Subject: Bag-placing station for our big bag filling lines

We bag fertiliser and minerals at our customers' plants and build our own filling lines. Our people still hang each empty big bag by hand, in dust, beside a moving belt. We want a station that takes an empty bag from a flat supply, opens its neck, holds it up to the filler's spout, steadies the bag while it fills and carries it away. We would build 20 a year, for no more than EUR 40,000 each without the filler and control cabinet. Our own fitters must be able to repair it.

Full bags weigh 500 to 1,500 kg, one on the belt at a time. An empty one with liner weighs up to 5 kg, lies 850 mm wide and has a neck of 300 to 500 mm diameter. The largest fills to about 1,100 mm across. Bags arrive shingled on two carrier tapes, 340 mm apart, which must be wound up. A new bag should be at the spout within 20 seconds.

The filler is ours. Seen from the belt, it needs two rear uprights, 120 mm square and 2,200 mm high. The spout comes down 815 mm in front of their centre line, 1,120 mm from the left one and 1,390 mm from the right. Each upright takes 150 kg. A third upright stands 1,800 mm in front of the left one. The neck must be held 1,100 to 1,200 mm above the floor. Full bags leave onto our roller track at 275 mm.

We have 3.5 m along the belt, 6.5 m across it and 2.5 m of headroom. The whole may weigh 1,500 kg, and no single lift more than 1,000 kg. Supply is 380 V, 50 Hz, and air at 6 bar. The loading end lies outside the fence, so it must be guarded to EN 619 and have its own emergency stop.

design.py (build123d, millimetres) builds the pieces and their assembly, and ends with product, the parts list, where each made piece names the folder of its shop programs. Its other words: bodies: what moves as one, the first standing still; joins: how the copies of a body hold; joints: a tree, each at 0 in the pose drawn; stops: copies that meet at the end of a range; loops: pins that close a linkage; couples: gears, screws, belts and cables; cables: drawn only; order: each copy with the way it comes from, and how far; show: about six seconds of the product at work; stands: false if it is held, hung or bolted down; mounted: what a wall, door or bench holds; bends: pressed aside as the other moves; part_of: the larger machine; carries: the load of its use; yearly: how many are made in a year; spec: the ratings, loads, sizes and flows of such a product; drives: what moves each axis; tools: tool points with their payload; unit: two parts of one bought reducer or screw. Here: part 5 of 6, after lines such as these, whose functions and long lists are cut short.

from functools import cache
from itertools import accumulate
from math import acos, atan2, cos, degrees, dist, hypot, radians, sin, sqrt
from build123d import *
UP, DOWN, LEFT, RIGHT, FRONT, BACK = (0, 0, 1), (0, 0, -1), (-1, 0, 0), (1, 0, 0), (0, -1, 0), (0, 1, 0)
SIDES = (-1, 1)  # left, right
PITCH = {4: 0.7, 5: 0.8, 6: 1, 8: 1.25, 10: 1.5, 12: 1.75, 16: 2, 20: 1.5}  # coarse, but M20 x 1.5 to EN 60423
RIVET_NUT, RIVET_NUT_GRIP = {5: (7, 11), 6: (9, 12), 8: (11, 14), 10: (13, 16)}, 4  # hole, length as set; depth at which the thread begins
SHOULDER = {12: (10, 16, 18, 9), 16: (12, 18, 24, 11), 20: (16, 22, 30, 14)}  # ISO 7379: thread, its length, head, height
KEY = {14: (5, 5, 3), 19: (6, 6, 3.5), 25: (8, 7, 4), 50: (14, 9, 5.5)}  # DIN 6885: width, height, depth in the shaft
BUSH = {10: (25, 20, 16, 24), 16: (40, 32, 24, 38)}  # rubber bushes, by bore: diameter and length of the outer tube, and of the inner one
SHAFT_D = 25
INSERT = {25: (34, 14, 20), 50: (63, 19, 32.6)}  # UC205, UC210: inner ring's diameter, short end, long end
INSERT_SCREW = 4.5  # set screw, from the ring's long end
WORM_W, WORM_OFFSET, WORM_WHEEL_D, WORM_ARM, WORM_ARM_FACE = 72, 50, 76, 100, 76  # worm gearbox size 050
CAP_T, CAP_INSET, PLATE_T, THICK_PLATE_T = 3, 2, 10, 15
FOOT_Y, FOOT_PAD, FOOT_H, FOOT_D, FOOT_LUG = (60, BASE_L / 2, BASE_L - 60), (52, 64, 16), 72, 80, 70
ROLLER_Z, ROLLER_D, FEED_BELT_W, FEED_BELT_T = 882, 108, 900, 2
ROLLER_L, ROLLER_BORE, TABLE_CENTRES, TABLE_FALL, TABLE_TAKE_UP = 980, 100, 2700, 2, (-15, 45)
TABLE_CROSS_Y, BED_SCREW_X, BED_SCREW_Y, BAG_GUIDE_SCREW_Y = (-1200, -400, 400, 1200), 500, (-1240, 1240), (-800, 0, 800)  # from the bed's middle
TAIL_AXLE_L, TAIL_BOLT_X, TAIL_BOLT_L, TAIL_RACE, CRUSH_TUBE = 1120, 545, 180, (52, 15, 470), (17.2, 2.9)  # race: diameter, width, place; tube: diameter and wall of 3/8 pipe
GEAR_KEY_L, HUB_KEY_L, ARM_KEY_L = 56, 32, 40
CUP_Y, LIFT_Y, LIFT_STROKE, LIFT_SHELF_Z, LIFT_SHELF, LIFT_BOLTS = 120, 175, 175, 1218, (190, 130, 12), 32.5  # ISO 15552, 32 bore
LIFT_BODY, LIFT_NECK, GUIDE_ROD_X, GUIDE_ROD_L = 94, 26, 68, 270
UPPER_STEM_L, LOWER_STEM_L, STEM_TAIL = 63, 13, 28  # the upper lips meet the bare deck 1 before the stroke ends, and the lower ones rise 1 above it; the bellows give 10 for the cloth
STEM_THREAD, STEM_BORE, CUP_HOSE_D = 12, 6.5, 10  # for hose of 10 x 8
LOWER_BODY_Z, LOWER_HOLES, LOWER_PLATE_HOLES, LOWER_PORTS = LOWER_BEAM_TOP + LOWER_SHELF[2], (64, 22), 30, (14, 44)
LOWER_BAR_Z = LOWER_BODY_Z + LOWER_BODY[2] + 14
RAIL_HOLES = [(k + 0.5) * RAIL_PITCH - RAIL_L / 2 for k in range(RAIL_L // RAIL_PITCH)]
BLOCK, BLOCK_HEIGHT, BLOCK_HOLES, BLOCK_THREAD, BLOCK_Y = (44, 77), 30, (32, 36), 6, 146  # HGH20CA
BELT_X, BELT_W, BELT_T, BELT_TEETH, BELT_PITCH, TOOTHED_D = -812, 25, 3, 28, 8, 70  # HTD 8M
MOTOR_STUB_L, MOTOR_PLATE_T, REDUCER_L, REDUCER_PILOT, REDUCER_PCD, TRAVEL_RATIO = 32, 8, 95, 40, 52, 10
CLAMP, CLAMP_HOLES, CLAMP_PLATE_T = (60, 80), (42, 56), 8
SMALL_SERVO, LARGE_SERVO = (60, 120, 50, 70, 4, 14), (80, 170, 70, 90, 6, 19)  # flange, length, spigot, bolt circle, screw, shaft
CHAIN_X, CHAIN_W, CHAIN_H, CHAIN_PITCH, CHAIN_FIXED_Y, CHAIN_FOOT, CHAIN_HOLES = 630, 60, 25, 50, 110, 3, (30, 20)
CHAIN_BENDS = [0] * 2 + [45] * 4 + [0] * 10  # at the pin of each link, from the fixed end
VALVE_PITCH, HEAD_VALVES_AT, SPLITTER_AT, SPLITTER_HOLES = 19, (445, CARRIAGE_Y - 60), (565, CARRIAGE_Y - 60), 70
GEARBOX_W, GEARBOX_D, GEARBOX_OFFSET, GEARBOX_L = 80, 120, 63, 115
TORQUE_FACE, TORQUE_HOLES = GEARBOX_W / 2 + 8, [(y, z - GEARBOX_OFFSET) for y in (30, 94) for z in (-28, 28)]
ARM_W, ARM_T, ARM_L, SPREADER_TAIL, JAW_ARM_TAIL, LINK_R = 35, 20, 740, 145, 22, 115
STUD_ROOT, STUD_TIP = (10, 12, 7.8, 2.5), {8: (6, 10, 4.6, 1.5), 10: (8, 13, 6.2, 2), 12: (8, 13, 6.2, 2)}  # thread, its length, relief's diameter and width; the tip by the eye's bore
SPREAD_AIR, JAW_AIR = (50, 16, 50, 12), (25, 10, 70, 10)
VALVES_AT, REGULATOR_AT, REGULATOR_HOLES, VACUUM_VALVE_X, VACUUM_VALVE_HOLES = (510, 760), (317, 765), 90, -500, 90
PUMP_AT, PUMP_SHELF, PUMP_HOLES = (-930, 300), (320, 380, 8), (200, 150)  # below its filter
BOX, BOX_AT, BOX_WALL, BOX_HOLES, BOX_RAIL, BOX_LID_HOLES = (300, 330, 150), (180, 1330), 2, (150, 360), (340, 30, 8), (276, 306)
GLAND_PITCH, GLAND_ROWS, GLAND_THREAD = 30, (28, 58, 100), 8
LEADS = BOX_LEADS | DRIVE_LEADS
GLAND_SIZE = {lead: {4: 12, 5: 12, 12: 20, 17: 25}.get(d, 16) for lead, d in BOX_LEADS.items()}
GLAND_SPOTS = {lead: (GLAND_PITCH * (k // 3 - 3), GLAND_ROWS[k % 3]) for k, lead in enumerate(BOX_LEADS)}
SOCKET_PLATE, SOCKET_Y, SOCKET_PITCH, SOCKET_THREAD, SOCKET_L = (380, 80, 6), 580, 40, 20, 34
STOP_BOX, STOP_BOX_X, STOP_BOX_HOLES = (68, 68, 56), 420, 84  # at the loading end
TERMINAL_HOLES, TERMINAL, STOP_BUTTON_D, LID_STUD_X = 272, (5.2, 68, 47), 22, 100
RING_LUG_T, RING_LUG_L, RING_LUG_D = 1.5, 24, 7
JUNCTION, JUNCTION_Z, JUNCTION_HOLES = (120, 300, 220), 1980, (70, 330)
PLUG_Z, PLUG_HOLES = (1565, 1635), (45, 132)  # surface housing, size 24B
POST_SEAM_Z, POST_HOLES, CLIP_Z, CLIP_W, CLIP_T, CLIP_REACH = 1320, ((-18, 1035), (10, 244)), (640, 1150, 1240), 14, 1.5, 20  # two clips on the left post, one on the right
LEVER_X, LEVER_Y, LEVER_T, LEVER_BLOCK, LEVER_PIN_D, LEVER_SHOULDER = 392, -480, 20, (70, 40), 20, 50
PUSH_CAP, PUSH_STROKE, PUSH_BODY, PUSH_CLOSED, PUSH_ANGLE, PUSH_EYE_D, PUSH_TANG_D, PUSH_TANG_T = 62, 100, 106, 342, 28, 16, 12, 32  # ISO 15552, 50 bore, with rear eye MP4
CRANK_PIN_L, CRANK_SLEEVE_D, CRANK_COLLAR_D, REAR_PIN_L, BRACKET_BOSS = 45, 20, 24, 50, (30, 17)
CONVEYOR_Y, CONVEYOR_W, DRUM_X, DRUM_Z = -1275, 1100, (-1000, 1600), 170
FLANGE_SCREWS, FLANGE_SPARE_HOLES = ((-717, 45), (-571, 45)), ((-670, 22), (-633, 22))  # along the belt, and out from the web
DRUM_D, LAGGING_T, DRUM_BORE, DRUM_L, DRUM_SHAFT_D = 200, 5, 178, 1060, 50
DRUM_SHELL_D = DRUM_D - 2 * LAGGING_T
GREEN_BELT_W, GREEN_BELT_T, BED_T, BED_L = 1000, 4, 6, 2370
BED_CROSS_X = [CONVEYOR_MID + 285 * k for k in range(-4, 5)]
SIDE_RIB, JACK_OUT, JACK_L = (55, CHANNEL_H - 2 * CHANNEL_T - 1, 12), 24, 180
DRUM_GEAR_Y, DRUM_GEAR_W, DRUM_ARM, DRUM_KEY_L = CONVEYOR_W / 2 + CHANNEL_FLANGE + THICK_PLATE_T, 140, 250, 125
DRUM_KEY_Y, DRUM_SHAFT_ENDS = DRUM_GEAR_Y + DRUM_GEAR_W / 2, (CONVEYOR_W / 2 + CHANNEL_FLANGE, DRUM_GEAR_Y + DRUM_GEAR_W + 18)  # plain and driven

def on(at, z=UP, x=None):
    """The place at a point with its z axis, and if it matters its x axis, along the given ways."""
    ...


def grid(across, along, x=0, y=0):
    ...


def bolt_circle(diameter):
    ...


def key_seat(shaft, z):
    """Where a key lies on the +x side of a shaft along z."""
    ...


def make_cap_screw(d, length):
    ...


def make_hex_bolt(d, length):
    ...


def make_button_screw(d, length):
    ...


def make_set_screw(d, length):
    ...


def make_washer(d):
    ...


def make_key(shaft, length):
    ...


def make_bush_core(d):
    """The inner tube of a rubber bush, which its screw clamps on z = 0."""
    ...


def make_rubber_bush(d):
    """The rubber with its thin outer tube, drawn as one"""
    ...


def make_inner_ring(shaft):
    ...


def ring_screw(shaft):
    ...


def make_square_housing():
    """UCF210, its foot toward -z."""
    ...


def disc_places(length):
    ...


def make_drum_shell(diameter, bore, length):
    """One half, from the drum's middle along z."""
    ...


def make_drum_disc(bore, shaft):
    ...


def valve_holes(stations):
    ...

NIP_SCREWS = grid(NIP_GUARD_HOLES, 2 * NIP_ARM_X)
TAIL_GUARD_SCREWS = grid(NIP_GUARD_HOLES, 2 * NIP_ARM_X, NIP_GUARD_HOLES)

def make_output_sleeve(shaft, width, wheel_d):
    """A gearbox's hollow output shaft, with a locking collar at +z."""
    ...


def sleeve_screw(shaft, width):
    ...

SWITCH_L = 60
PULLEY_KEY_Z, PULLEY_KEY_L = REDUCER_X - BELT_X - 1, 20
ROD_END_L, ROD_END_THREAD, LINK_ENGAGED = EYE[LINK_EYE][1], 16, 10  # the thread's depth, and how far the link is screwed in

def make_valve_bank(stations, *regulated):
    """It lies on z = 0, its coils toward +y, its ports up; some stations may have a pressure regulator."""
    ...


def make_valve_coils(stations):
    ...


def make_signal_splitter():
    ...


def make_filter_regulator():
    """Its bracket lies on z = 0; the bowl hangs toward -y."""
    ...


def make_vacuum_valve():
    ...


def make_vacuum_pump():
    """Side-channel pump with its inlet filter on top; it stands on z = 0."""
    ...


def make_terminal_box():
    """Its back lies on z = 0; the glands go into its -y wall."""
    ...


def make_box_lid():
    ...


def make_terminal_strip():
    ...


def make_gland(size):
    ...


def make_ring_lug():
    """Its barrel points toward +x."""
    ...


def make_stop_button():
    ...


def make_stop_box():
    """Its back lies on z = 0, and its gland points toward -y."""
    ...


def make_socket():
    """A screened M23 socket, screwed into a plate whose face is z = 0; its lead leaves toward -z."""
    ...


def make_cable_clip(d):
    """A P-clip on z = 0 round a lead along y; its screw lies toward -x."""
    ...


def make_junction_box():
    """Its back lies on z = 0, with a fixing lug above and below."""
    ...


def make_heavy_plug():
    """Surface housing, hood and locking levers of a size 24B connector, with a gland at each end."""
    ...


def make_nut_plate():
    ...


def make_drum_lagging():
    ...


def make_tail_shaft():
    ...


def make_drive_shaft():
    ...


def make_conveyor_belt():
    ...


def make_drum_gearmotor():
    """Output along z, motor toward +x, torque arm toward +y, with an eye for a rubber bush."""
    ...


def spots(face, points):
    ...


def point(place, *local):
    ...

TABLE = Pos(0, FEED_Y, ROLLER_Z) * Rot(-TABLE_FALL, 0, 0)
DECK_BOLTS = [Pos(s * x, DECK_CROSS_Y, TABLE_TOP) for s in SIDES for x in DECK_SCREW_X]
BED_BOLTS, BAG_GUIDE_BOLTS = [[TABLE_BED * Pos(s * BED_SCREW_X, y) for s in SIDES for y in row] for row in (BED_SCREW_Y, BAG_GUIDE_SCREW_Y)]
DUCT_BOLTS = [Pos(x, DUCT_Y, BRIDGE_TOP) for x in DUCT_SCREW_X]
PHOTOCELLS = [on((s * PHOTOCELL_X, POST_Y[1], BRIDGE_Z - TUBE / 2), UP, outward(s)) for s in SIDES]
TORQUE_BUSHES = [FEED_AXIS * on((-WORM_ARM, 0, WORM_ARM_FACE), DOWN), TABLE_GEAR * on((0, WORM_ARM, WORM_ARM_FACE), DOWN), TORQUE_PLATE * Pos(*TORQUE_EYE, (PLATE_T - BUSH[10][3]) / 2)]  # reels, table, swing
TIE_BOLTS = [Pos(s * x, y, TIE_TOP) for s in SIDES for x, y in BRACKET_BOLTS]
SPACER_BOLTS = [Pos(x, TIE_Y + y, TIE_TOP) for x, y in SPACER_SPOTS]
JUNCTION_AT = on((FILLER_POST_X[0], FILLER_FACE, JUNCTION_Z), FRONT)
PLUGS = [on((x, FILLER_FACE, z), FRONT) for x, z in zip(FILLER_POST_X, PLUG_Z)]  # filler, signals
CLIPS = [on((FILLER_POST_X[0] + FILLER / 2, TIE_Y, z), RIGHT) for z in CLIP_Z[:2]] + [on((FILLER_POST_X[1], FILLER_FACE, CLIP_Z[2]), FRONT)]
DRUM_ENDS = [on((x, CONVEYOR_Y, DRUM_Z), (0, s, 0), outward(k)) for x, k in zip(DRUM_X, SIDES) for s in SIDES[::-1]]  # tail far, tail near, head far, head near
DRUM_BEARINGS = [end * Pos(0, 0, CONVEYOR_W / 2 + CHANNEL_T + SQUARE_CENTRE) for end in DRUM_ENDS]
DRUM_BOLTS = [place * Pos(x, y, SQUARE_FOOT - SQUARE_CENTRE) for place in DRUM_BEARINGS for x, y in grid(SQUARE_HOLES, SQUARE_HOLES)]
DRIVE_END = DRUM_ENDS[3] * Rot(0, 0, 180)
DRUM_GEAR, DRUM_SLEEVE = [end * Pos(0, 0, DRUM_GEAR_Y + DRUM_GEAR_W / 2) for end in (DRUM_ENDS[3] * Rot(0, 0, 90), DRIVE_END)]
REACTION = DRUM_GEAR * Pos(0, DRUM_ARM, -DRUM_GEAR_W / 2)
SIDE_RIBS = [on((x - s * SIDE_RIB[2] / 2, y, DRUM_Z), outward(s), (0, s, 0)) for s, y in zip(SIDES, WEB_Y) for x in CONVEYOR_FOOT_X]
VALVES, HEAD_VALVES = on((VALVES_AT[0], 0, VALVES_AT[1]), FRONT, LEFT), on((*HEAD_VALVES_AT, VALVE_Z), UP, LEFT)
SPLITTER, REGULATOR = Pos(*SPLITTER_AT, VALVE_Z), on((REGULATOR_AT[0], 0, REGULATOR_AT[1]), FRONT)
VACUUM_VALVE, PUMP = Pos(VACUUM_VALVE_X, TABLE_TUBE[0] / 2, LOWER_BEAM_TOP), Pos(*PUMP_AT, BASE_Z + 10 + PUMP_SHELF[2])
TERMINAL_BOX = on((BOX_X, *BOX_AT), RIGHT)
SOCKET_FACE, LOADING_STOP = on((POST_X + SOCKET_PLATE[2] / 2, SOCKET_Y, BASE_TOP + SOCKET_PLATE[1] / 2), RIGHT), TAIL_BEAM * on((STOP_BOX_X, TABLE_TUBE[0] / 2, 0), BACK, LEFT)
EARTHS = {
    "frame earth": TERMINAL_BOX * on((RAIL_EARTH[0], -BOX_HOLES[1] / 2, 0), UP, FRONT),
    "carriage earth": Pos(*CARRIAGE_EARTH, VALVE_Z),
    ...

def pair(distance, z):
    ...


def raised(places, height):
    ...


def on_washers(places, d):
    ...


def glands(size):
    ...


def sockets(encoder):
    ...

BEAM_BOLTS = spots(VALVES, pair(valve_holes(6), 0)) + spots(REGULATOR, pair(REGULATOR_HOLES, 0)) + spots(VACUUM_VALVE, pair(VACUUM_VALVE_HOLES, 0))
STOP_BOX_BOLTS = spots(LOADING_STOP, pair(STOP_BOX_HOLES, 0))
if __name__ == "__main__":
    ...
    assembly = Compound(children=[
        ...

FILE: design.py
        *[end * make_drum_shell(DRUM_SHELL_D, DRUM_BORE, DRUM_L) for end in DRUM_ENDS],  # Drum shell
        *[end * Pos(0, 0, z) * make_drum_disc(DRUM_BORE, DRUM_SHAFT_D) for end in DRUM_ENDS[1::2] for z in disc_places(DRUM_L)],  # Drum disc
        *[end * make_drum_lagging() for end in DRUM_ENDS[1::2]],  # Drum lagging
        DRUM_ENDS[1] * make_tail_shaft(),  # Tail shaft-1
        DRIVE_END * make_drive_shaft(),  # Drive shaft-1
        *[end * Pos(0, 0, CONVEYOR_W / 2 - THICK_PLATE_T) * make_nut_plate() for end in DRUM_ENDS],  # Nut plate
        *[place * make_square_housing() for place in DRUM_BEARINGS],  # Drum bearing
        *[place * make_inner_ring(DRUM_SHAFT_D) for place in DRUM_BEARINGS],  # Drum bearing ring
        *[place * ring_screw(DRUM_SHAFT_D) * make_set_screw(6, 6) for place in DRUM_BEARINGS],  # Drum ring screw
        *[place * make_washer(12) for place in DRUM_BOLTS],  # Drum bearing washer
        *[place * make_cap_screw(12, 35) for place in on_washers(DRUM_BOLTS, 12)],  # Drum bearing screw
        DRIVE_END * key_seat(DRUM_SHAFT_D, DRUM_KEY_Y) * make_key(DRUM_SHAFT_D, DRUM_KEY_L),  # Drum key-1
        DRUM_GEAR * make_drum_gearmotor(),  # Belt gearmotor-1
        DRUM_SLEEVE * make_output_sleeve(DRUM_SHAFT_D, DRUM_GEAR_W, 170),  # Belt gear output-1
        DRUM_SLEEVE * sleeve_screw(DRUM_SHAFT_D, DRUM_GEAR_W) * make_set_screw(6, 8),  # Belt gear set screw-1
        REACTION * make_rubber_bush(16),  # Reaction bush-1
        REACTION * make_bush_core(16),  # Reaction bush core-1
        REACTION * Pos(0, 0, BUSH[16][3]) * make_cap_screw(16, 55),  # Reaction screw-1
        on((0, CONVEYOR_Y, DRUM_Z), FRONT) * make_conveyor_belt(),  # Conveyor belt-1

        VALVES * make_valve_bank(6),  # Valve bank-1
        VALVES * make_valve_coils(6),  # Valve coils-1
        *[place * make_cap_screw(5, 35) for place in spots(VALVES, pair(valve_holes(6), 24))],  # Valve bank screw
        HEAD_VALVES * make_valve_bank(3, 0, 2),  # Head valve bank-1
        HEAD_VALVES * make_valve_coils(3),  # Head valve coils-1
        *[place * make_cap_screw(5, 30) for place in spots(HEAD_VALVES, pair(valve_holes(3), 24))],  # Head valve screw
        SPLITTER * make_signal_splitter(),  # Signal splitter-1
        *[place * make_cap_screw(5, 25) for place in spots(SPLITTER, pair(SPLITTER_HOLES, 20))],  # Splitter screw
        REGULATOR * make_filter_regulator(),  # Filter regulator-1
        *[place * make_cap_screw(5, 12) for place in spots(REGULATOR, pair(REGULATOR_HOLES, 3))],  # Regulator screw
        VACUUM_VALVE * make_vacuum_valve(),  # Vacuum valve-1
        *[place * make_cap_screw(5, 12) for place in spots(VACUUM_VALVE, pair(VACUUM_VALVE_HOLES, 3))],  # Vacuum valve screw
        PUMP * make_vacuum_pump(),  # Vacuum pump-1
        *[PUMP * Pos(x, y, 8) * make_hex_bolt(8, 16) for x, y in grid(*PUMP_HOLES)],  # Pump bolt
        TERMINAL_BOX * make_terminal_box(),  # Terminal box-1
        *[TERMINAL_BOX * Pos(x, y, BOX_WALL) * make_cap_screw(8, 10) for x, y in grid(*BOX_HOLES)],  # Box screw
        TERMINAL_BOX * Pos(0, 0, 14) * make_terminal_strip(),  # Terminal strip-1
        *[place * make_cap_screw(5, 10) for place in spots(TERMINAL_BOX, pair(TERMINAL_HOLES, 16))],  # Terminal screw
        *[place * make_gland(12) for place in glands(12)],  # Small gland
        *[place * make_gland(16) for place in glands(16)],  # Medium gland
        *[place * make_gland(20) for place in glands(20)],  # Large gland
        *[place * make_gland(25) for place in glands(25)],  # Trunk gland
        *[place * make_socket() for place in sockets(True)],  # Encoder socket
        *[place * make_socket() for place in sockets(False)],  # Motor socket
        *[place * make_ring_lug() for place in list(EARTHS.values())[:-1]],  # Earth lug
        EARTHS["main earth"] * make_ring_lug(),  # Main earth lug-1
        *[place * make_cap_screw(6, 8) for place in raised(EARTHS.values(), RING_LUG_T)],  # Earth screw
        TERMINAL_BOX * Pos(0, 0, BOX[2]) * make_box_lid(),  # Box lid-1
        *[TERMINAL_BOX * Pos(x, y, BOX[2] + BOX_WALL) * make_button_screw(6, 12) for x, y in grid(*BOX_LID_HOLES)],  # Lid screw
        TERMINAL_BOX * Pos(0, 0, BOX[2] + BOX_WALL) * make_stop_button(),  # Stop button-1
        LOADING_STOP * make_stop_box(),  # Stop box-1
        *[place * make_cap_screw(5, 12) for place in raised(STOP_BOX_BOLTS, 3)],  # Stop box screw
        LOADING_STOP * Pos(0, 0, STOP_BOX[2]) * make_stop_button(),  # Stop button-2
        JUNCTION_AT * make_junction_box(),  # Junction box-1
        *[JUNCTION_AT * Pos(x, y, 2) * make_cap_screw(5, 8) for x, y in grid(*JUNCTION_HOLES)],  # Junction screw
        PLUGS[0] * make_heavy_plug(),  # Heavy plug-1
        PLUGS[1] * make_heavy_plug(),  # Signal plug-1
        *[place * Pos(x, y, 6) * make_cap_screw(5, 12) for place in PLUGS for x, y in grid(*PLUG_HOLES)],  # Plug screw
        *[place * make_cable_clip(LEADS["filler"]) for place in CLIPS[:2]],  # Lead clip
        CLIPS[2] * make_cable_clip(LEADS["signal trunk"]),  # Trunk clip-1
        *[place * Pos(-CLIP_REACH, 0, 2 * CLIP_T) * make_cap_screw(5, 10) for place in CLIPS],  # Clip screw
    ])


# Parts list

S235, S355, DC01, C45, ALUMINIUM, BRONZE = "mild steel S235", "structural steel S355", "steel DC01", "steel C45", "aluminium 6061-T6", "phosphor bronze"
GREY, BRIGHT, ZINC, BLACK = "#b4b6b2 paint", "anodised aluminium", "zinc steel", "black paint"
COUNT, PIECES = {}, {}


def made(material, finish, counts, folder=None, **more):
    for name, count in counts.items():
        COUNT[name], PIECES[name] = count, {"folder": folder or name.lower().replace(" ", "_"), "material": material, "finish": finish, **more}


def standard(designation, counts, **more):
    for name, count in counts.items():
        COUNT[name], PIECES[name] = count, {"bought": designation, **more}


def bought(name, count, description, material, finish, grams, *threads):
    COUNT[name], PIECES[name] = count, {"bought": description, "material": material, "finish": finish, "grams": grams}
    if threads:
        PIECES[name]["threads"] = list(threads)


def thread(d, at, way, length, male=False, pitch=None):
    return {"male": male, "d": d, "pitch": pitch or PITCH[d], "from": list(at), "to": list(Vector(at) + Vector(way) * length)}


def threads_in(d, points, z, way, length):
    return [thread(d, (x, y, z), way, length) for x, y in points]


def bearing_unit(name, count, description, shaft, finish, grams):
    bought(name, count, description, "cast iron", finish, grams[0])
    bought(name + " ring", count, description, "steel", "steel", grams[1], thread(6, (shaft / 2, 0, INSERT[shaft][2] - INSERT_SCREW), RIGHT, (INSERT[shaft][0] - shaft) / 2))


def gear_output(name, description, shaft, width, grams):
    bought(name, 1, description, "steel", "steel", grams, thread(6, (-shaft / 2, 0, width / 2 + 8), LEFT, 9))


def shoulder_screw(name, count, d, length, grams):
    bought(name, count, f"shoulder screw ISO 7379 {d} x {length}, hardened and ground", "steel", "steel", grams, thread(SHOULDER[d][0], (0, 0, 0), DOWN, SHOULDER[d][1], True))


def rubber_bush(name, count, d, grams):
    description = f"bonded rubber bush {d} x {BUSH[d][0]} x {BUSH[d][1]} / {BUSH[d][3]}"
    bought(name, count, description, "rubber NR", "black rubber", grams[0])
    bought(name + " core", count, description, "steel", "steel", grams[1])


made(S235, GREY, {
    "Base rail": 2, "Base cross": 4, "Post": 4, "Rear post": 4, "Cantilever": 2, "Brace": 2, "Bridge": 1, "Post tie": 2, "Side tie": 2,
    "Lower beam": 1, "Table beam": 1, "Table rail": 2, "Table cross": 4, "Tube cap": 8, "Table cap": 6, "Cantilever cap": 2, "Foot pad": 12,
    "Deck cross": 1, "Head cheek": 2, "Table stub": 2, "Tail cheek": 2, "Tail beam": 1, "Crush tube": 2, "Nip guard": 1, "Tail guard": 1, "Deck": 1, "Roller shell": 2, "Roller disc": 3,
    "Rail pad": 2, "End plate": 1, "Idler plate": 1, "Motor stub": 1, "Motor plate": 1, "Switch tab": 2, "Chain tray": 1, "Box rail": 2,
    "Pump shelf": 1, "Socket plate": 1, "Bearing stand": 2, "Bearing seat": 2, "Torque lug": 2, "Striker": 4, "Lift shelf": 1, "Lower shelf": 1,
    "Manifold post": 1, "Manifold seat": 1, "Rear stop": 2, "Carriage plate": 2, "Carriage beam": 2, "Beam cap": 4, "Shear plate": 1,
    "Bearing post": 2, "Torque plate": 1, "Valve plate": 1, "Cylinder lug": 2, "Anchor plate": 3, "Left filler post": 1, "Right filler post": 1,
    "Upper filler post": 1, "Front filler post": 1, "Tie": 1, "Side beam": 1, "Upper side beam": 1, "Filler cap": 3, "Upper beam cap": 1, "Lever block": 2, "Lever": 2,
    "Reach bar": 2, "Guide seat": 2, "Left guide plate": 1, "Right guide plate": 1, "Cylinder bracket": 2, "Conveyor side": 2, "Conveyor leg": 6,
    "Bracket boss": 2, "Bed cross": len(BED_CROSS_X), "Slider bed": 1, "Side rib": len(SIDE_RIBS), "Reaction plate": 1, "Drum shell": 4, "Drum disc": 6})
made(S235, ZINC, {"Hanger": 1, "Jaw lever": 2, "Nut plate": 4, "Nip guard arm": 2})
made(S355, GREY, {"Side arm": 2, "Arm hub": 2, "Table shaft": 1, "Tail shaft": 1, "Drive shaft": 1})
made(DC01, GREY, {"Bag guide": 2})
made("galvanised steel DX51D", ZINC, {"Table bed": 1})
made(C45, "blackened steel", {"Feed shaft": 1, "Feed hub": 2, "Swing shaft": 1, "Idler axle": 1})
made("alloy steel 42CrMo4", ZINC, {"Eye stud": 2, "Spread eye stud": 2, "Jaw eye stud": 4}, threads=[thread(STUD_ROOT[0], (0, 0, -STUD_ROOT[3]), DOWN, STUD_ROOT[1] - STUD_ROOT[3], True)])  # bar as sold, quenched and tempered
made("hardened shaft steel", "steel", {"Pivot pin": 2, "Guide rod": 2})
made("stainless steel 303", "stainless steel", {"Link rod": 1, "Idler spacer": 2})
made(ALUMINIUM, BRIGHT, {
    "Cross bar": 1, "Hanger stub": 1, "Pivot block": 2, "Pivot cap": 2, "Jaw arm": 2, "Jaw": 2, "Upper cup bar": 1,
    "Lower cup bar": 1, "Clamp block": 1, "Cable duct": 1, "Guide spacer": 2})
made(ALUMINIUM, BRIGHT, {"Spreader arm": 2}, threads=[thread(STUD_ROOT[0], (0, -ARM_T / 2, s * LINK_R), BACK, ARM_T) for s in SIDES])
made(BRONZE, "bronze", {"Spreader sleeve": 2, "Jaw sleeve": 2, "Guide sleeve": 2}, "arm_sleeve")
made(BRONZE, "bronze", {"Lever sleeve": 2, "Crank sleeve": 2})
made("acetal (POM)", "#3c8c46 plastic", {"Feed wheel": 4})
made("rubber NR", "grey rubber", {"Jaw pad": 2, "Spreader pad": 2})  # 50 Shore A

# Every screw and stud on a moving part or a drive is set with medium threadlocker.
standard("ISO4762 M4x16", {"Travel servo screw": 4})
standard("ISO4762 M5x8", {"Fixed chain screw": 2, "Junction screw": 4})
standard("ISO4762 M5x10", {"Terminal screw": 2, "Clip screw": len(CLIPS)})
standard("ISO4762 M5x12", {"Moving chain screw": 2, "Regulator screw": 2, "Vacuum valve screw": 2, "Stop box screw": 2, "Plug screw": 4 * len(PLUGS)})
standard("ISO4762 M5x16", {"Rail screw": 2 * len(RAIL_HOLES), "Block screw": 16, "Reducer screw": 4, "Lower cylinder screw": 4})
standard("ISO4762 M5x20", {"Lower bar screw": 2})
standard("ISO4762 M5x25", {"Splitter screw": 2})
standard("ISO4762 M5x30", {"Head valve screw": 2})
standard("ISO4762 M5x35", {"Manifold screw": 2, "Valve bank screw": 2})
standard("ISO4762 M6x8", {"Earth screw": len(EARTHS)}, finish=ZINC)
standard("ISO4762 M6x20", {"Swing servo screw": 4, "Jaw screw": 4})
standard("ISO4762 M6x25", {"Wheel screw": 16, "Lift screw": 4, "Pivot cap screw": 8})
standard("ISO4762 M6x30", {"Jaw lever screw": 4}, finish=ZINC)
standard("ISO4762 M6x45", {"Clamp screw": 4})
standard("ISO4762 M8x10", {"Box screw": 4})
standard("ISO4762 M8x20", {"Rear stop screw": 4})
standard("ISO4762 M8x25", {"Guide rod screw": 2, "Gearbox screw": 4})
standard("ISO4762 M8x30", {"Hanger screw": 4}, finish=ZINC)
standard("ISO4762 M8x35", {"Cross bar screw": 8})
standard("ISO4762 M8x60", {"Stub screw": 4, "Pivot block screw": 4})
standard("ISO4762 M10x30", {"Feed bearing screw": 4})
standard("ISO4762 M10x35", {"Swing bearing screw": 4, "Torque screw": len(TORQUE_BUSHES)})
standard("ISO4762 M10x40", {"Lap screw": 4}, finish=ZINC)
standard("ISO4762 M12x35", {"Drum bearing screw": 16})
standard("ISO4762 M16x55", {"Reaction screw": 1})
standard("ISO7380 M6x12", {"Deck screw": 4, "Bed screw": 4, "Duct screw": 3, "Lid screw": 4}, finish=ZINC)
standard("ISO7380 M6x16", {"Bag guide screw": 6, "Nip guard screw": len(NIP_SCREWS), "Tail guard screw": len(TAIL_GUARD_SCREWS)}, finish=ZINC)
standard("ISO7380 M8x12", {"Guide plate screw": 8}, finish=ZINC)
standard("ISO7380 M8x60", {"Spacer screw": len(SPACER_BOLTS)}, finish=ZINC)
standard("ISO4017 M8x12", {"Flange screw": len(FLANGE_SCREWS)}, finish=ZINC)
standard("ISO4017 M8x16", {"Pump bolt": 4})
standard("ISO4017 M10x25", {"Bracket bolt": 8})
standard("ISO4017 M8x100", {"Draw bolt": 2})
standard(f"ISO4017 M10x{TAIL_BOLT_L}", {"Tail bolt": 2})
standard("ISO4017 M12x45", {"Table bearing screw": 4})
standard(f"ISO4017 M12x{JACK_L}", {"Jack screw": 2})
standard("ISO4026 M5x20", {"Drive pulley screw": 1})
standard("ISO4026 M6x6", {"Feed ring screw": 2, "Table ring screw": 2, "Swing ring screw": 2, "Drum ring screw": 4})
standard("ISO4026 M6x8", {"Feed gear set screw": 1, "Swing gear set screw": 1, "Belt gear set screw": 1, "Table gear set screw": 1})
standard("ISO4026 M6x12", {"Side arm set screw": 2, "Nip guard set screw": 2})
standard("ISO4026 M6x16", {"Hub set screw": 2})
standard("ISO4035 M8", {"Draw nut": 2, "Link nut": 2})
standard("ISO4035 M10", {"Rear pin nut": 2, "Tail nut": 2})
standard("ISO4035 M10x1.25", {"Lift rod nut": 1})
standard("ISO4035 M12x1", {"Switch nut": 4})
standard("ISO4035 M12", {"Jack nut": 2})
standard("ISO4035 M16", {"Foot nut": 12})
standard("ISO7040 M6", {"Eye nut": 2})
standard("ISO7040 M8", {"Spread eye nut": 2, "Jaw eye nut": 4})
standard("ISO7040 M12", {"Crank pin nut": 2, "Table bearing nut": 4})
standard("ISO7089 M5", {"Block washer": 16})
standard("ISO7089 M6", {"Jaw washer": 4, "Eye washer": 2, "Wheel washer": 16})
standard("ISO7089 M8", {"Spread eye washer": 2, "Jaw eye washer": 4})
standard("ISO7089 M10", {"Feed bearing washer": 4, "Swing bearing washer": 4, "Tail washer": 2})
standard("ISO7089 M12", {"Table bearing washer": 4, "Table nut washer": 4, "Drum bearing washer": 16, "Crank pin washer": 2})
standard("GLAND M12", {"Small gland": len(glands(12))})
standard("GLAND M16", {"Medium gland": len(glands(16))})

for key, count, shaft, length in (("Feed gear key", 1, SHAFT_D, GEAR_KEY_L), ("Feed hub key", 2, SHAFT_D, HUB_KEY_L), ("Table gear key", 1, SHAFT_D, GEAR_KEY_L),
                                  ("Swing gear key", 1, SHAFT_D, GEAR_KEY_L), ("Side arm key", 2, SHAFT_D, ARM_KEY_L), ("Pulley key", 1, 14, PULLEY_KEY_L), ("Drum key", 1, DRUM_SHAFT_D, DRUM_KEY_L)):
    bought(key, count, f"parallel key DIN 6885 A {KEY[shaft][0]} x {KEY[shaft][1]} x {length}", "steel", "steel", round(0.0075 * KEY[shaft][0] * KEY[shaft][1] * length))
for nut, places, d in (("Beam", BEAM_BOLTS, 5), ("Deck", DECK_BOLTS, 6), ("Bed", BED_BOLTS, 6), ("Bag guide", BAG_GUIDE_BOLTS, 6), ("Stop box", STOP_BOX_BOLTS, 5), ("Duct", DUCT_BOLTS, 6), ("Photocell", PHOTOCELLS, 8), ("Tie", TIE_BOLTS, 10), ("Spacer", SPACER_BOLTS, 8)):
    bought(f"{nut} rivet nut", len(places), f"knurled blind rivet nut M{d}, small countersunk head", "steel", ZINC, d - 3, thread(d, (0, 0, -RIVET_NUT_GRIP), DOWN, RIVET_NUT[d][1] - RIVET_NUT_GRIP))
shoulder_screw("Lever pin", 2, LEVER_PIN_D, LEVER_SHOULDER, 225)
shoulder_screw("Rear pin", 2, PUSH_TANG_D, REAR_PIN_L, 70)
shoulder_screw("Crank pin", 2, PUSH_EYE_D, CRANK_PIN_L, 118)
rubber_bush("Torque bush", len(TORQUE_BUSHES), 10, (20, 23))
rubber_bush("Reaction bush", 1, 16, (78, 74))
bearing_unit("Feed bearing", 2, "pillow block bearing UCP205, sealed", SHAFT_D, "dark grey paint", (660, 140))
bearing_unit("Swing bearing", 2, "pillow block bearing UCP205, sealed", SHAFT_D, BLACK, (660, 140))
bearing_unit("Table bearing", 2, "flange bearing UCFL205, sealed", SHAFT_D, "dark grey paint", (490, 140))
bearing_unit("Drum bearing", 4, "flange bearing UCF210, sealed", DRUM_SHAFT_D, "dark grey paint", (1950, 550))
bought("Levelling foot", 12, "swivel levelling foot 80, M16, with anchor lug", "steel", ZINC, 490, thread(16, (0, 0, 24), UP, FOOT_H - 24, True))

FEED_GEARMOTOR, TABLE_GEARMOTOR = [f"worm geared motor size 050, {ratio}:1, hollow shaft 25, with torque arm, 380 V {power} kW" for ratio, power in ((60, 0.37), (40, 0.18))]
bought("Feed gearmotor", 1, FEED_GEARMOTOR, "aluminium", "#8c9094 paint", 9200)
gear_output("Feed gear output", FEED_GEARMOTOR, SHAFT_D, WORM_W, 1000)
bought("Table gearmotor", 1, TABLE_GEARMOTOR, "aluminium", "#8c9094 paint", 7200)
gear_output("Table gear output", TABLE_GEARMOTOR, SHAFT_D, WORM_W, 1000)
TAIL_ROLLER_NAME = f"crowned conveyor roller {ROLLER_D} x {ROLLER_L} on sealed ball bearings, fixed axle {SHAFT_D}, cross-tapped M10"
bought("Tail roller", 1, TAIL_ROLLER_NAME, "steel", ZINC, 11500)
bought("Tail axle", 1, TAIL_ROLLER_NAME, "steel", "steel", 4500, *[thread(10, (-SHAFT_D / 2, 0, s * TAIL_BOLT_X), RIGHT, SHAFT_D) for s in SIDES])
bought("Feed belt", 1, f"two-ply polyurethane conveyor belt {FEED_BELT_W} x {FEED_BELT_T}, open, with flush hinged lacing", "TPU", "#12331f plastic", 12400)
BELT_GEARMOTOR = f"helical-bevel geared motor 80:1, hollow shaft {DRUM_SHAFT_D}, with torque arm, 380 V 2.2 kW"
bought("Belt gearmotor", 1, BELT_GEARMOTOR, "cast iron", "#8c9094 paint", 52000)
gear_output("Belt gear output", BELT_GEARMOTOR, DRUM_SHAFT_D, DRUM_GEAR_W, 5000)
bought("Drum lagging", 2, f"grooved rubber pulley lagging, sheet {LAGGING_T} thick, for cold bonding", "rubber NR", "black rubber", 3700)
bought("Conveyor belt", 1, f"polyurethane conveyor belt {GREEN_BELT_W} x {GREEN_BELT_T}, open, with flush hinged lacing", "TPU", "#1f6b3c plastic", 28000)

TRAVEL_SERVO_NAME, TRAVEL_REDUCER = "AC servo motor 400 W 3000 rpm, flange 60, absolute encoder", "planetary reducer size 60, 10:1, shaft 14, for 1500 N radial load"
bought("Travel servo", 1, TRAVEL_SERVO_NAME, "aluminium", "#33373d paint", 950)
bought("Travel rotor", 1, TRAVEL_SERVO_NAME, "steel", "steel", 350)
bought("Travel reducer", 1, TRAVEL_REDUCER, "steel", "aluminium", 750, *threads_in(5, bolt_circle(REDUCER_PCD), 0, DOWN, 10), *threads_in(4, bolt_circle(SMALL_SERVO[3]), -REDUCER_L, UP, 10))
bought("Travel reducer input", 1, TRAVEL_REDUCER, "steel", "steel", 130)
bought("Travel reducer output", 1, TRAVEL_REDUCER, "steel", "steel", 320)
bought("Drive pulley", 1, "toothed pulley HTD 8M, 28 teeth, bore 14", "steel", "steel", 780, thread(5, (-7, 0, 0), LEFT, 24))
bought("Idler pulley", 1, "toothed idler pulley HTD 8M, 28 teeth, on sealed ball bearings", "aluminium", "aluminium", 260)
bought("Idler race", 1, "toothed idler pulley HTD 8M, 28 teeth, on sealed ball bearings", "steel", "steel", 110)
bought("Travel belt", 1, "toothed belt HTD 8M, 25 wide, 331 teeth, steel cord, welded endless", "TPU", "#8a8878 plastic", 420)
bought("Clamp plate", 1, "toothed belt clamp plate HTD 8M", "aluminium", "aluminium", 95, *threads_in(6, grid(*CLAMP_HOLES), 0, UP, CLAMP_PLATE_T))
bought("Linear rail", 2, "linear guide rail HGR20, 1200 long", "steel", "steel", 2650)
bought("Guide block", 4, "linear guide block HGH20CA with wipers", "steel", "steel", 300, *threads_in(5, grid(*BLOCK_HOLES), BLOCK_HEIGHT, DOWN, BLOCK_THREAD))
bought("Buffer", 4, "polyurethane buffer 25 x 30 with M6 stud", "TPU", "black rubber", 22, thread(6, (0, 0, 0), DOWN, PLATE_T, True))
bought("Limit switch", 2, "inductive proximity switch M12, 4 mm range, 24 V PNP", "brass", "chrome", 35, thread(12, (0, 0, 0), DOWN, SWITCH_L, True, 1))
CABLE_CHAIN = "cable chain 19 x 50, pitch 50, with end brackets"
bought("Chain link", len(CHAIN_BENDS), CABLE_CHAIN, "PA6", "black plastic", 18)
for name, way in (("Fixed chain end", -1), ("Moving chain end", 1)):
    bought(name, 1, CABLE_CHAIN, "steel", BLACK, 60, *[thread(5, (way * CHAIN_HOLES[0], way * (CHAIN_H / 2 + CHAIN_FOOT), s * CHAIN_HOLES[1] / 2), (0, -way, 0), 2 * CHAIN_FOOT) for s in SIDES])

SWING_SERVO_NAME, SWING_GEARBOX = "AC servo motor 750 W 3000 rpm, flange 80, 24 V spring-applied brake, absolute encoder", "right-angle hypoid gearbox size 063, 80:1, hollow shaft 25"
bought("Swing servo", 1, SWING_SERVO_NAME, "aluminium", "#7d807e paint", 2400)
bought("Swing rotor", 1, SWING_SERVO_NAME, "steel", "steel", 950)
bought("Swing gearbox", 1, SWING_GEARBOX, "aluminium", "#a8abad paint", 3900,
       *[thread(6, (x - GEARBOX_OFFSET, -GEARBOX_L, z), BACK, 14) for x, z in bolt_circle(LARGE_SERVO[3])], *threads_in(8, [(z, -y) for y, z in TORQUE_HOLES], -TORQUE_FACE, UP, 18))
bought("Swing gear input", 1, SWING_GEARBOX, "steel", "steel", 450)
gear_output("Swing gear output", SWING_GEARBOX, SHAFT_D, GEARBOX_W, 1700)

bought("Rod end", 2, "rod end M8, bore 8", "steel", "chrome", 42, thread(8, (-ROD_END_L, 0, 0), RIGHT, ROD_END_THREAD))
for barrel, plunger, count, (bore, _, stroke, eye) in (("Spread cylinder", "Spread rod", 1, SPREAD_AIR), ("Jaw cylinder", "Jaw rod", 2, JAW_AIR)):
    cylinder = f"cushioned short round pneumatic cylinder {bore} x {stroke}, with rear eye and rod end for {eye} pins, throttles, pilot check valves and two magnetic switches"
    bought(barrel, count, cylinder, "stainless steel", "stainless steel", round(0.27 * bore**2) + stroke)
    bought(plunger, count, cylinder, "stainless steel", "chrome", round(0.22 * bore**2) + stroke // 2)
LEVER_CYLINDER = "cushioned pneumatic cylinder ISO 15552 50 x 100, with rear eye MP4, rod end M16 x 1.5, throttles and two magnetic switches"
bought("Lever cylinder", 2, LEVER_CYLINDER, "aluminium", "#22242a paint", 850)
bought("Lever cylinder tube", 2, LEVER_CYLINDER, "aluminium", "aluminium", 380)
bought("Lever rod", 2, LEVER_CYLINDER, "steel", "chrome", 680)
LIFT_CYLINDER, LOWER_CYLINDER = "pneumatic cylinder ISO 15552 32 x 175, with throttles, pilot check valve and two magnetic switches", "compact guided pneumatic cylinder 20 x 20, with two magnetic switches"
bought("Lift cylinder", 1, LIFT_CYLINDER, "aluminium", "aluminium", 760, *threads_in(6, grid(LIFT_BOLTS, LIFT_BOLTS), 0, UP, 16))
bought("Lift rod", 1, LIFT_CYLINDER, "steel", "chrome", 270, thread(10, (0, 0, -LIFT_NECK), DOWN, 22, True, 1.25))
bought("Lower cylinder", 1, LOWER_CYLINDER, "aluminium", "aluminium", 380, *threads_in(5, grid(*LOWER_HOLES), 0, UP, 12))
bought("Lower slide", 1, LOWER_CYLINDER, "steel", "steel", 260, *threads_in(5, [(s * LOWER_PLATE_HOLES / 2, s * 8) for s in SIDES], LOWER_BAR_Z - LOWER_BODY_Z, DOWN, 10))
for stem, cup, count, length in (("Upper cup stem", "Upper cup", 4, UPPER_STEM_L), ("Lower cup stem", "Lower cup", 2, LOWER_STEM_L)):
    bought(stem, count, f"suction cup holder M{STEM_THREAD}, {length} long, bore {STEM_BORE}, with barb for hose of 8 bore", "brass", "brass", 22 + round(0.7 * length), thread(STEM_THREAD, (0, 0, 0), DOWN, 16, True))
    bought(cup, count, "bellows suction cup 40, 1.5 folds", "rubber NBR", "black rubber", 9)

bought("Vacuum manifold", 1, "vacuum manifold, four push-in outlets for 10 hose", "aluminium", "#9a9c9a paint", 400)
bought("Photocell", 2, "contrast photocell 24 V with teach-in, on mounting rods with cross clamp", "aluminium", "aluminium", 230, thread(8, (0, 0, 0), UP, RIVET_NUT[8][1], True))
for bank, coils, stations, extra in (("Valve bank", "Valve coils", 6, "two of them spare and plugged"), ("Head valve bank", "Head valve coils", 3, "bistable, two with a pressure regulator on one outlet")):
    island = f"valve island, {stations} solenoid valves 5/2, 24 V 3 W, {extra}"
    bought(bank, 1, island, "aluminium", "aluminium", 260 * stations)
    bought(coils, 1, island, "PA6", "#1c1f2a plastic", 70 * stations)
bought("Signal splitter", 1, "sensor distribution box, six M12 ports, 24 V", "PA6", "#1c1f2a plastic", 260)
bought("Filter regulator", 1, "air filter regulator G1/4 with gauge, pressure switch and 24 V dump valve", "aluminium", "dark grey paint", 420)
bought("Vacuum valve", 1, "vacuum valve 3/2, G1, with three outlets and vacuum switch, 24 V 8 W", "aluminium", BLACK, 750)
bought("Vacuum pump", 1, "two-stage side-channel vacuum pump with inlet filter and relief valve, 380 V 0.7 kW", "aluminium", BLACK, 15500)
ENCLOSURE = "steel terminal box 300 x 330 x 150, IP65"

bought("Terminal box", 1, ENCLOSURE, "steel", "#a9b4ba paint", 4600, *threads_in(6, grid(*BOX_LID_HOLES), BOX[2], DOWN, 12),
       *threads_in(5, [(s * TERMINAL_HOLES / 2, 0) for s in SIDES], 14, DOWN, 11), *[thread(GLAND_SIZE[lead], (x, -BOX[1] / 2, z), BACK, GLAND_THREAD, pitch=1.5) for lead, (x, z) in GLAND_SPOTS.items()])
bought("Box lid", 1, "lid of the " + ENCLOSURE, "steel", "#a9b4ba paint", 1500, thread(STOP_BUTTON_D, (0, 0, BOX_WALL), DOWN, 8, pitch=1.5))
bought("Terminal strip", 1, "45 two-tier terminal blocks 2.5 mm2, ten of them earth terminals, on a top-hat rail", "PA6", "grey plastic", 750)
for gland, size in (("Large gland", 20), ("Trunk gland", 25)):
    bought(gland, len(glands(size)), f"cable gland M{size}", "PA6", "black plastic", size - 10, thread(size, (0, 0, 0), DOWN, GLAND_THREAD, True, 1.5))
for socket, encoder, use in (("Encoder socket", True, "12 poles, for an encoder"), ("Motor socket", False, "5 poles and earth, 630 V 28 A")):
    bought(socket, len(sockets(encoder)), f"screened and keyed panel socket M23, {use}", "brass", "chrome", 85, thread(SOCKET_THREAD, (0, 0, 0), DOWN, 10, True))
bought("Earth lug", len(EARTHS) - 1, "ring terminal M6 for 4 mm2 earth wire", "copper", "tin", 4)
bought("Main earth lug", 1, "ring terminal M6 for 10 mm2 earth wire", "copper", "tin", 5)
for clip, count, lead in (("Lead clip", 2, "filler"), ("Trunk clip", 1, "signal trunk")):
    bought(clip, count, f"P-clip for {LEADS[lead]} cable", "PA6", "black plastic", 2)
bought("Stop box", 1, "one-button enclosure with gland, IP65", "PC", "yellow plastic", 110, thread(STOP_BUTTON_D, (0, 0, STOP_BOX[2]), DOWN, 8, pitch=1.5))
bought("Stop button", 2, "emergency stop button, two break contacts, 24 V", "PA6", "red plastic", 70, thread(STOP_BUTTON_D, (0, 0, 0), DOWN, 12, True, 1.5))
bought("Junction box", 1, "steel junction box 120 x 300 x 220 with terminals, IP65", "steel", "#a9b4ba paint", 3400)
bought("Heavy plug", 1, "heavy-duty connector size 24B, 24 poles and earth, 500 V 16 A", "aluminium", "#85878a paint", 740)
bought("Signal plug", 1, "heavy-duty connector size 24B, 64 poles and earth, for 24 V signals", "aluminium", "#85878a paint", 740)


def every(*names):
    return [f"{name}-{k + 1}" for name in names for k in range(COUNT[name])]


def half(which, *names):
    """The first (-1) or second (1) half of each piece's copies: left or right, front or rear, tail or head."""
    return [copy for name in names for copy in (every(name)[: COUNT[name] // 2] if which < 0 else every(name)[COUNT[name] // 2:])]


def some(name, *numbers):
    return [f"{name}-{k}" for k in numbers]


def studs(kind, *numbers):
    return [copy for name in ("stud", "washer", "nut") for copy in some(f"{kind} {name}", *numbers)]


def joined(how, name, host, *numbers):
    """Each copy in turn is joined to the host's copies of the next number or numbers; without numbers, the copies are shared out evenly."""
    numbers = numbers or [1 + k * COUNT[host] // COUNT[name] for k in range(COUNT[name])]
    return [[copy, f"{host}-{n}", how] for copy, entry in zip(every(name), numbers) for n in (entry if isinstance(entry, tuple) else (entry,)) if n]


def welded(name, host, *numbers):
    return joined("weld", name, host, *numbers)


def put(copies, way=UP, travel=100):
    return [{"put": every(copies) if isinstance(copies, str) else copies, "from": list(way), "travel": travel}]


def both(name, ways=(LEFT, RIGHT), travel=100):
    return [step for which, way in zip(SIDES, ways) for step in put(half(which, name), way, travel)]


def group(name, *steps):
    return [{"group": name, "steps": [step for part in steps for step in part]}]


def along(place, way=UP):
    return tuple(Vector(point(place, *way)) - place.position)


def drum(shaft, shells, discs, place):
    """A drum is built up on its shaft, from the middle outward."""
    ways = [along(place, DOWN), along(place)]
    return [put([shaft]), put([discs[1]], ways[0], 700), *[put([copy], way, 800) for ends in (shells, discs[::2]) for copy, way in zip(ends, ways)]]


def hinge(name, on_body, moves, at, axis, limits=None, **more):
    return {"name": name, "type": "hinge", "on": on_body, "moves": moves, "at": list(at), "axis": list(axis), **({"range": list(limits)} if limits else {}), **more}


def slide(name, on_body, moves, at, axis, limits):
    return {"name": name, "type": "slide", "on": on_body, "moves": moves, "at": list(at), "axis": list(axis), "range": list(limits)}


def cylinder_joints(name, on_body, places, pin, swing, closed, stroke):
    out = (places[1].position - places[0].position).length - closed
    return [hinge(f"{name} barrel", on_body, f"{name} barrel", places[0].position, pin, swing), slide(f"{name} rod", f"{name} barrel", f"{name} rod", places[1].position, along(places[0], RIGHT), (round(-out, 1), round(stroke - out, 1)))]


def drive(joint, fixed, moving, rated, peak, speed, **more):
    return {"joint": joint, "by": [fixed, moving], "rated": rated, "peak": peak, "speed": speed, **more}


HAND = {-1: "left", 1: "right"}
NUMBER = {-1: 1, 1: 2}
STUD_KINDS = ("Eye", "Spread eye", "Jaw eye")
TABLE_UP, TABLE_BACK = along(TABLE), along(TABLE, BACK)
TRAVEL_PER_DEGREE = BELT_TEETH * BELT_PITCH / 360

BODIES = {
    "frame": every("Base rail"),
    "carriage": every("Guide block", "Carriage plate", "Striker", "Block washer", "Block screw", "Carriage beam", "Beam cap", "Shear plate", "Bearing post", "Torque plate", "Valve plate", "Clamp block", "Clamp plate", "Clamp screw", "Moving chain end", "Moving chain screw",
                      "Swing gearbox", "Swing servo", "Swing servo screw", "Gearbox screw", "Swing bearing", "Swing bearing washer", "Swing bearing screw", "Head valve bank", "Head valve coils", "Head valve screw", "Signal splitter", "Splitter screw")
    + ["Earth lug-2", "Earth screw-2", "Torque lug-2", "Torque bush-3", "Torque bush core-3", "Torque screw-3"],
    "travel rotor": every("Travel rotor", "Travel reducer input"),
    "drive pulley": every("Travel reducer output", "Pulley key", "Drive pulley", "Drive pulley screw"),
    "idler": every("Idler pulley"),
    **{f"chain {k + 1}": [link] for k, link in enumerate(every("Chain link"))},
    "swing rotor": every("Swing rotor", "Swing gear input"),
    "head": every("Swing shaft", "Swing gear key", "Side arm key", "Swing gear output", "Swing gear set screw", "Swing bearing ring", "Swing ring screw", "Side arm", "Arm hub", "Side arm set screw", "Cylinder lug", "Cross bar", "Cross bar screw",
                  "Hanger stub", "Stub screw", "Hanger", "Hanger screw", "Pivot block", "Pivot block screw", "Pivot pin", "Pivot cap", "Pivot cap screw") + studs("Spread eye", 1) + studs("Jaw eye", 1, 3),
    **{f"{HAND[s]} spreader": half(s, "Spreader arm", "Spreader sleeve", "Spreader pad") + studs("Eye", NUMBER[s]) + studs("Spread eye", 2) * (s > 0) for s in SIDES},
    "link": every("Link rod", "Rod end", "Link nut"),
    "spread barrel": every("Spread cylinder"),
    "spread rod": every("Spread rod"),
    **{f"{HAND[s]} jaw": half(s, "Jaw arm", "Jaw sleeve", "Jaw lever", "Jaw lever screw", "Jaw", "Jaw pad", "Jaw washer", "Jaw screw") + studs("Jaw eye", 3 + s) for s in SIDES},
    **{f"{HAND[s]} jaw barrel": half(s, "Jaw cylinder") for s in SIDES},
    **{f"{HAND[s]} jaw rod": half(s, "Jaw rod") for s in SIDES},
    "upper cups": every("Lift rod", "Upper cup bar", "Lift rod nut", "Guide rod", "Guide rod screw", "Upper cup stem", "Upper cup"),
    "lower cups": every("Lower slide", "Lower cup bar", "Lower bar screw", "Lower cup stem", "Lower cup"),
    **{f"{HAND[s]} lever": half(s, "Lever", "Lever sleeve", "Reach bar", "Lap screw", "Guide seat", "Guide plate screw", "Crank sleeve", "Crank pin", "Crank pin washer", "Crank pin nut") + [f"{HAND[s].title()} guide plate-1"] for s in SIDES},
    **{f"{HAND[s]} lever barrel": half(s, "Lever cylinder", "Lever cylinder tube") for s in SIDES},
    **{f"{HAND[s]} lever rod": half(s, "Lever rod") for s in SIDES},
    "feed shaft": every("Feed shaft", "Feed gear key", "Feed hub key", "Feed gear output", "Feed gear set screw", "Feed hub", "Hub set screw", "Feed wheel", "Wheel washer", "Wheel screw", "Feed bearing ring", "Feed ring screw"),
    "front table shaft": every("Table shaft", "Roller shell", "Roller disc", "Table gear key", "Table gear output", "Table gear set screw", "Table bearing ring", "Table ring screw"),
    "rear table shaft": every("Tail roller"),
    "tail drum": half(-1, "Drum shell", "Drum disc", "Drum lagging", "Drum bearing ring", "Drum ring screw") + every("Tail shaft"),
    "head drum": half(1, "Drum shell", "Drum disc", "Drum lagging", "Drum bearing ring", "Drum ring screw") + every("Drive shaft", "Drum key", "Belt gear output", "Belt gear set screw"),
}

# The sleeves are pressed into reamed holes and greased; they are reamed to size once more in place
JOINS = [
    *welded("Base cross", "Base rail", *[(1, 2)] * 4), *welded("Post", "Base rail"), *welded("Rear post", "Base rail"),
    *welded("Cantilever", "Post", (1, 2), (3, 4)), *welded("Brace", "Post", 1, 3), *welded("Brace", "Cantilever"),
    *welded("Bridge", "Post", (2, 4)), *welded("Post tie", "Post", (1, 2), (3, 4)), *welded("Side tie", "Post", 2, 4), *welded("Side tie", "Rear post", 1, 3),
    *welded("Lower beam", "Post", (1, 3)), *welded("Table beam", "Post", (1, 3)), *welded("Deck cross", "Post", (1, 3)), *welded("Tail beam", "Rear post", (2, 4)),
    *welded("Head cheek", "Deck cross"), *welded("Table stub", "Rear post", 1, 3), *welded("Tail cheek", "Tail beam"), *welded("Crush tube", "Tail beam"),
    *welded("Table rail", "Head cheek"), *welded("Table rail", "Table stub"), *welded("Table rail", "Tail cheek"), *welded("Table cross", "Table rail", *[(1, 2)] * len(TABLE_CROSS_Y)),
    *welded("Tube cap", "Base rail", 1, 2, 1, 2), *welded("Tube cap", "Rear post", 0, 0, 0, 0, 1, 2, 3, 4),
    *welded("Table cap", "Table beam", 1, 1), *welded("Table cap", "Table rail", 0, 0, 1, 1, 2, 2), *welded("Cantilever cap", "Cantilever"),
    *welded("Foot pad", "Base rail", 1, 1, 1, 2, 2, 2), *welded("Conveyor leg", "Foot pad", 7, 8, 9, 10, 11, 12),
    *welded("Rail pad", "Cantilever"), *welded("End plate", "Cantilever", 2), *welded("Idler plate", "Cantilever", 1),
    *welded("Motor stub", "Post", 2), *welded("Motor plate", "Motor stub"), *welded("Switch tab", "Cantilever", 2, 2), *welded("Chain tray", "Cantilever", 2),
    *welded("Box rail", "Post", (3, 4), (3, 4)), *welded("Pump shelf", "Base rail", 1),
    *welded("Socket plate", "Base rail", 2), *welded("Torque lug", "Base cross", 2), *welded("Bearing stand", "Base cross", 2, 2), *welded("Bearing seat", "Bearing stand"),
    *welded("Lift shelf", "Bridge"), *welded("Lower shelf", "Lower beam"), *welded("Manifold post", "Bridge"), *welded("Manifold seat", "Manifold post"),
    *welded("Carriage beam", "Carriage plate", (1, 2), (1, 2)), *welded("Beam cap", "Carriage beam", 1, 2, 1, 2), *welded("Shear plate", "Carriage beam", (1, 2)),
    *welded("Bearing post", "Carriage beam", 1, 1), *welded("Torque lug", "Shear plate", 0, 1), *welded("Striker", "Carriage plate", 1, 2, 1, 2), *welded("Valve plate", "Carriage beam", (1, 2)),
    *welded("Cylinder lug", "Side arm"), *welded("Arm hub", "Side arm"),
    *welded("Left filler post", "Anchor plate", 1), *welded("Right filler post", "Anchor plate", 2), *welded("Front filler post", "Anchor plate", 3),
    *welded("Tie", "Left filler post"), *welded("Tie", "Right filler post"), *welded("Side beam", "Left filler post"), *welded("Side beam", "Front filler post"),
    *welded("Upper side beam", "Left filler post"), *welded("Upper side beam", "Side beam"), *welded("Upper beam cap", "Upper side beam"),
    *welded("Left filler post", "Filler cap", 1), *welded("Upper filler post", "Right filler post"), *welded("Upper filler post", "Filler cap", 2), *welded("Side beam", "Filler cap", 3),
    *welded("Lever block", "Tie"), *welded("Guide seat", "Reach bar"), *welded("Bracket boss", "Cylinder bracket"),
    *welded("Conveyor leg", "Conveyor side"), *welded("Bed cross", "Conveyor side", *[(1, 2)] * len(BED_CROSS_X)), *welded("Bed cross", "Slider bed"),
    *welded("Side rib", "Conveyor side"), *welded("Reaction plate", "Conveyor side", 1),
    *welded("Drum shell", "Drum disc", (1, 2), (2, 3), (4, 5), (5, 6)), *welded("Drum shell", "Drum shell", 2, 0, 4), *welded("Tail shaft", "Drum disc", (1, 2, 3)), *welded("Drive shaft", "Drum disc", (4, 5, 6)),
    *welded("Roller shell", "Roller disc", (1, 2), (2, 3)), *welded("Roller shell", "Roller shell", 2), *welded("Table shaft", "Roller disc", (1, 2, 3)),
    *[[bush, f"{arm}-1", "press"] for bush, arm in zip(every("Torque bush", "Reaction bush"), ("Feed gearmotor", "Table gearmotor", "Torque plate", "Belt gearmotor"))],
    *joined("press", "Spreader sleeve", "Spreader arm"), *joined("press", "Jaw sleeve", "Jaw arm"), *joined("press", "Guide sleeve", "Lift shelf"), *joined("press", "Lever sleeve", "Lever"), *joined("press", "Crank sleeve", "Lever"),
    *joined("press", "Upper cup", "Upper cup stem"), *joined("press", "Lower cup", "Lower cup stem"),
    *joined("crimp", "Beam rivet nut", "Lower beam"), *joined("crimp", "Deck rivet nut", "Deck cross"), *joined("crimp", "Bed rivet nut", "Table rail"), *joined("crimp", "Bag guide rivet nut", "Table rail"),
    *joined("crimp", "Duct rivet nut", "Bridge"), *joined("crimp", "Photocell rivet nut", "Bridge"), *joined("crimp", "Tie rivet nut", "Tie"), *joined("crimp", "Spacer rivet nut", "Tie"), *joined("crimp", "Stop box rivet nut", "Tail beam"),
    *joined("glue", "Jaw pad", "Jaw"), *joined("glue", "Spreader pad", "Spreader arm"), *joined("glue", "Drum lagging", "Drum shell", (1, 2), (3, 4)),
]
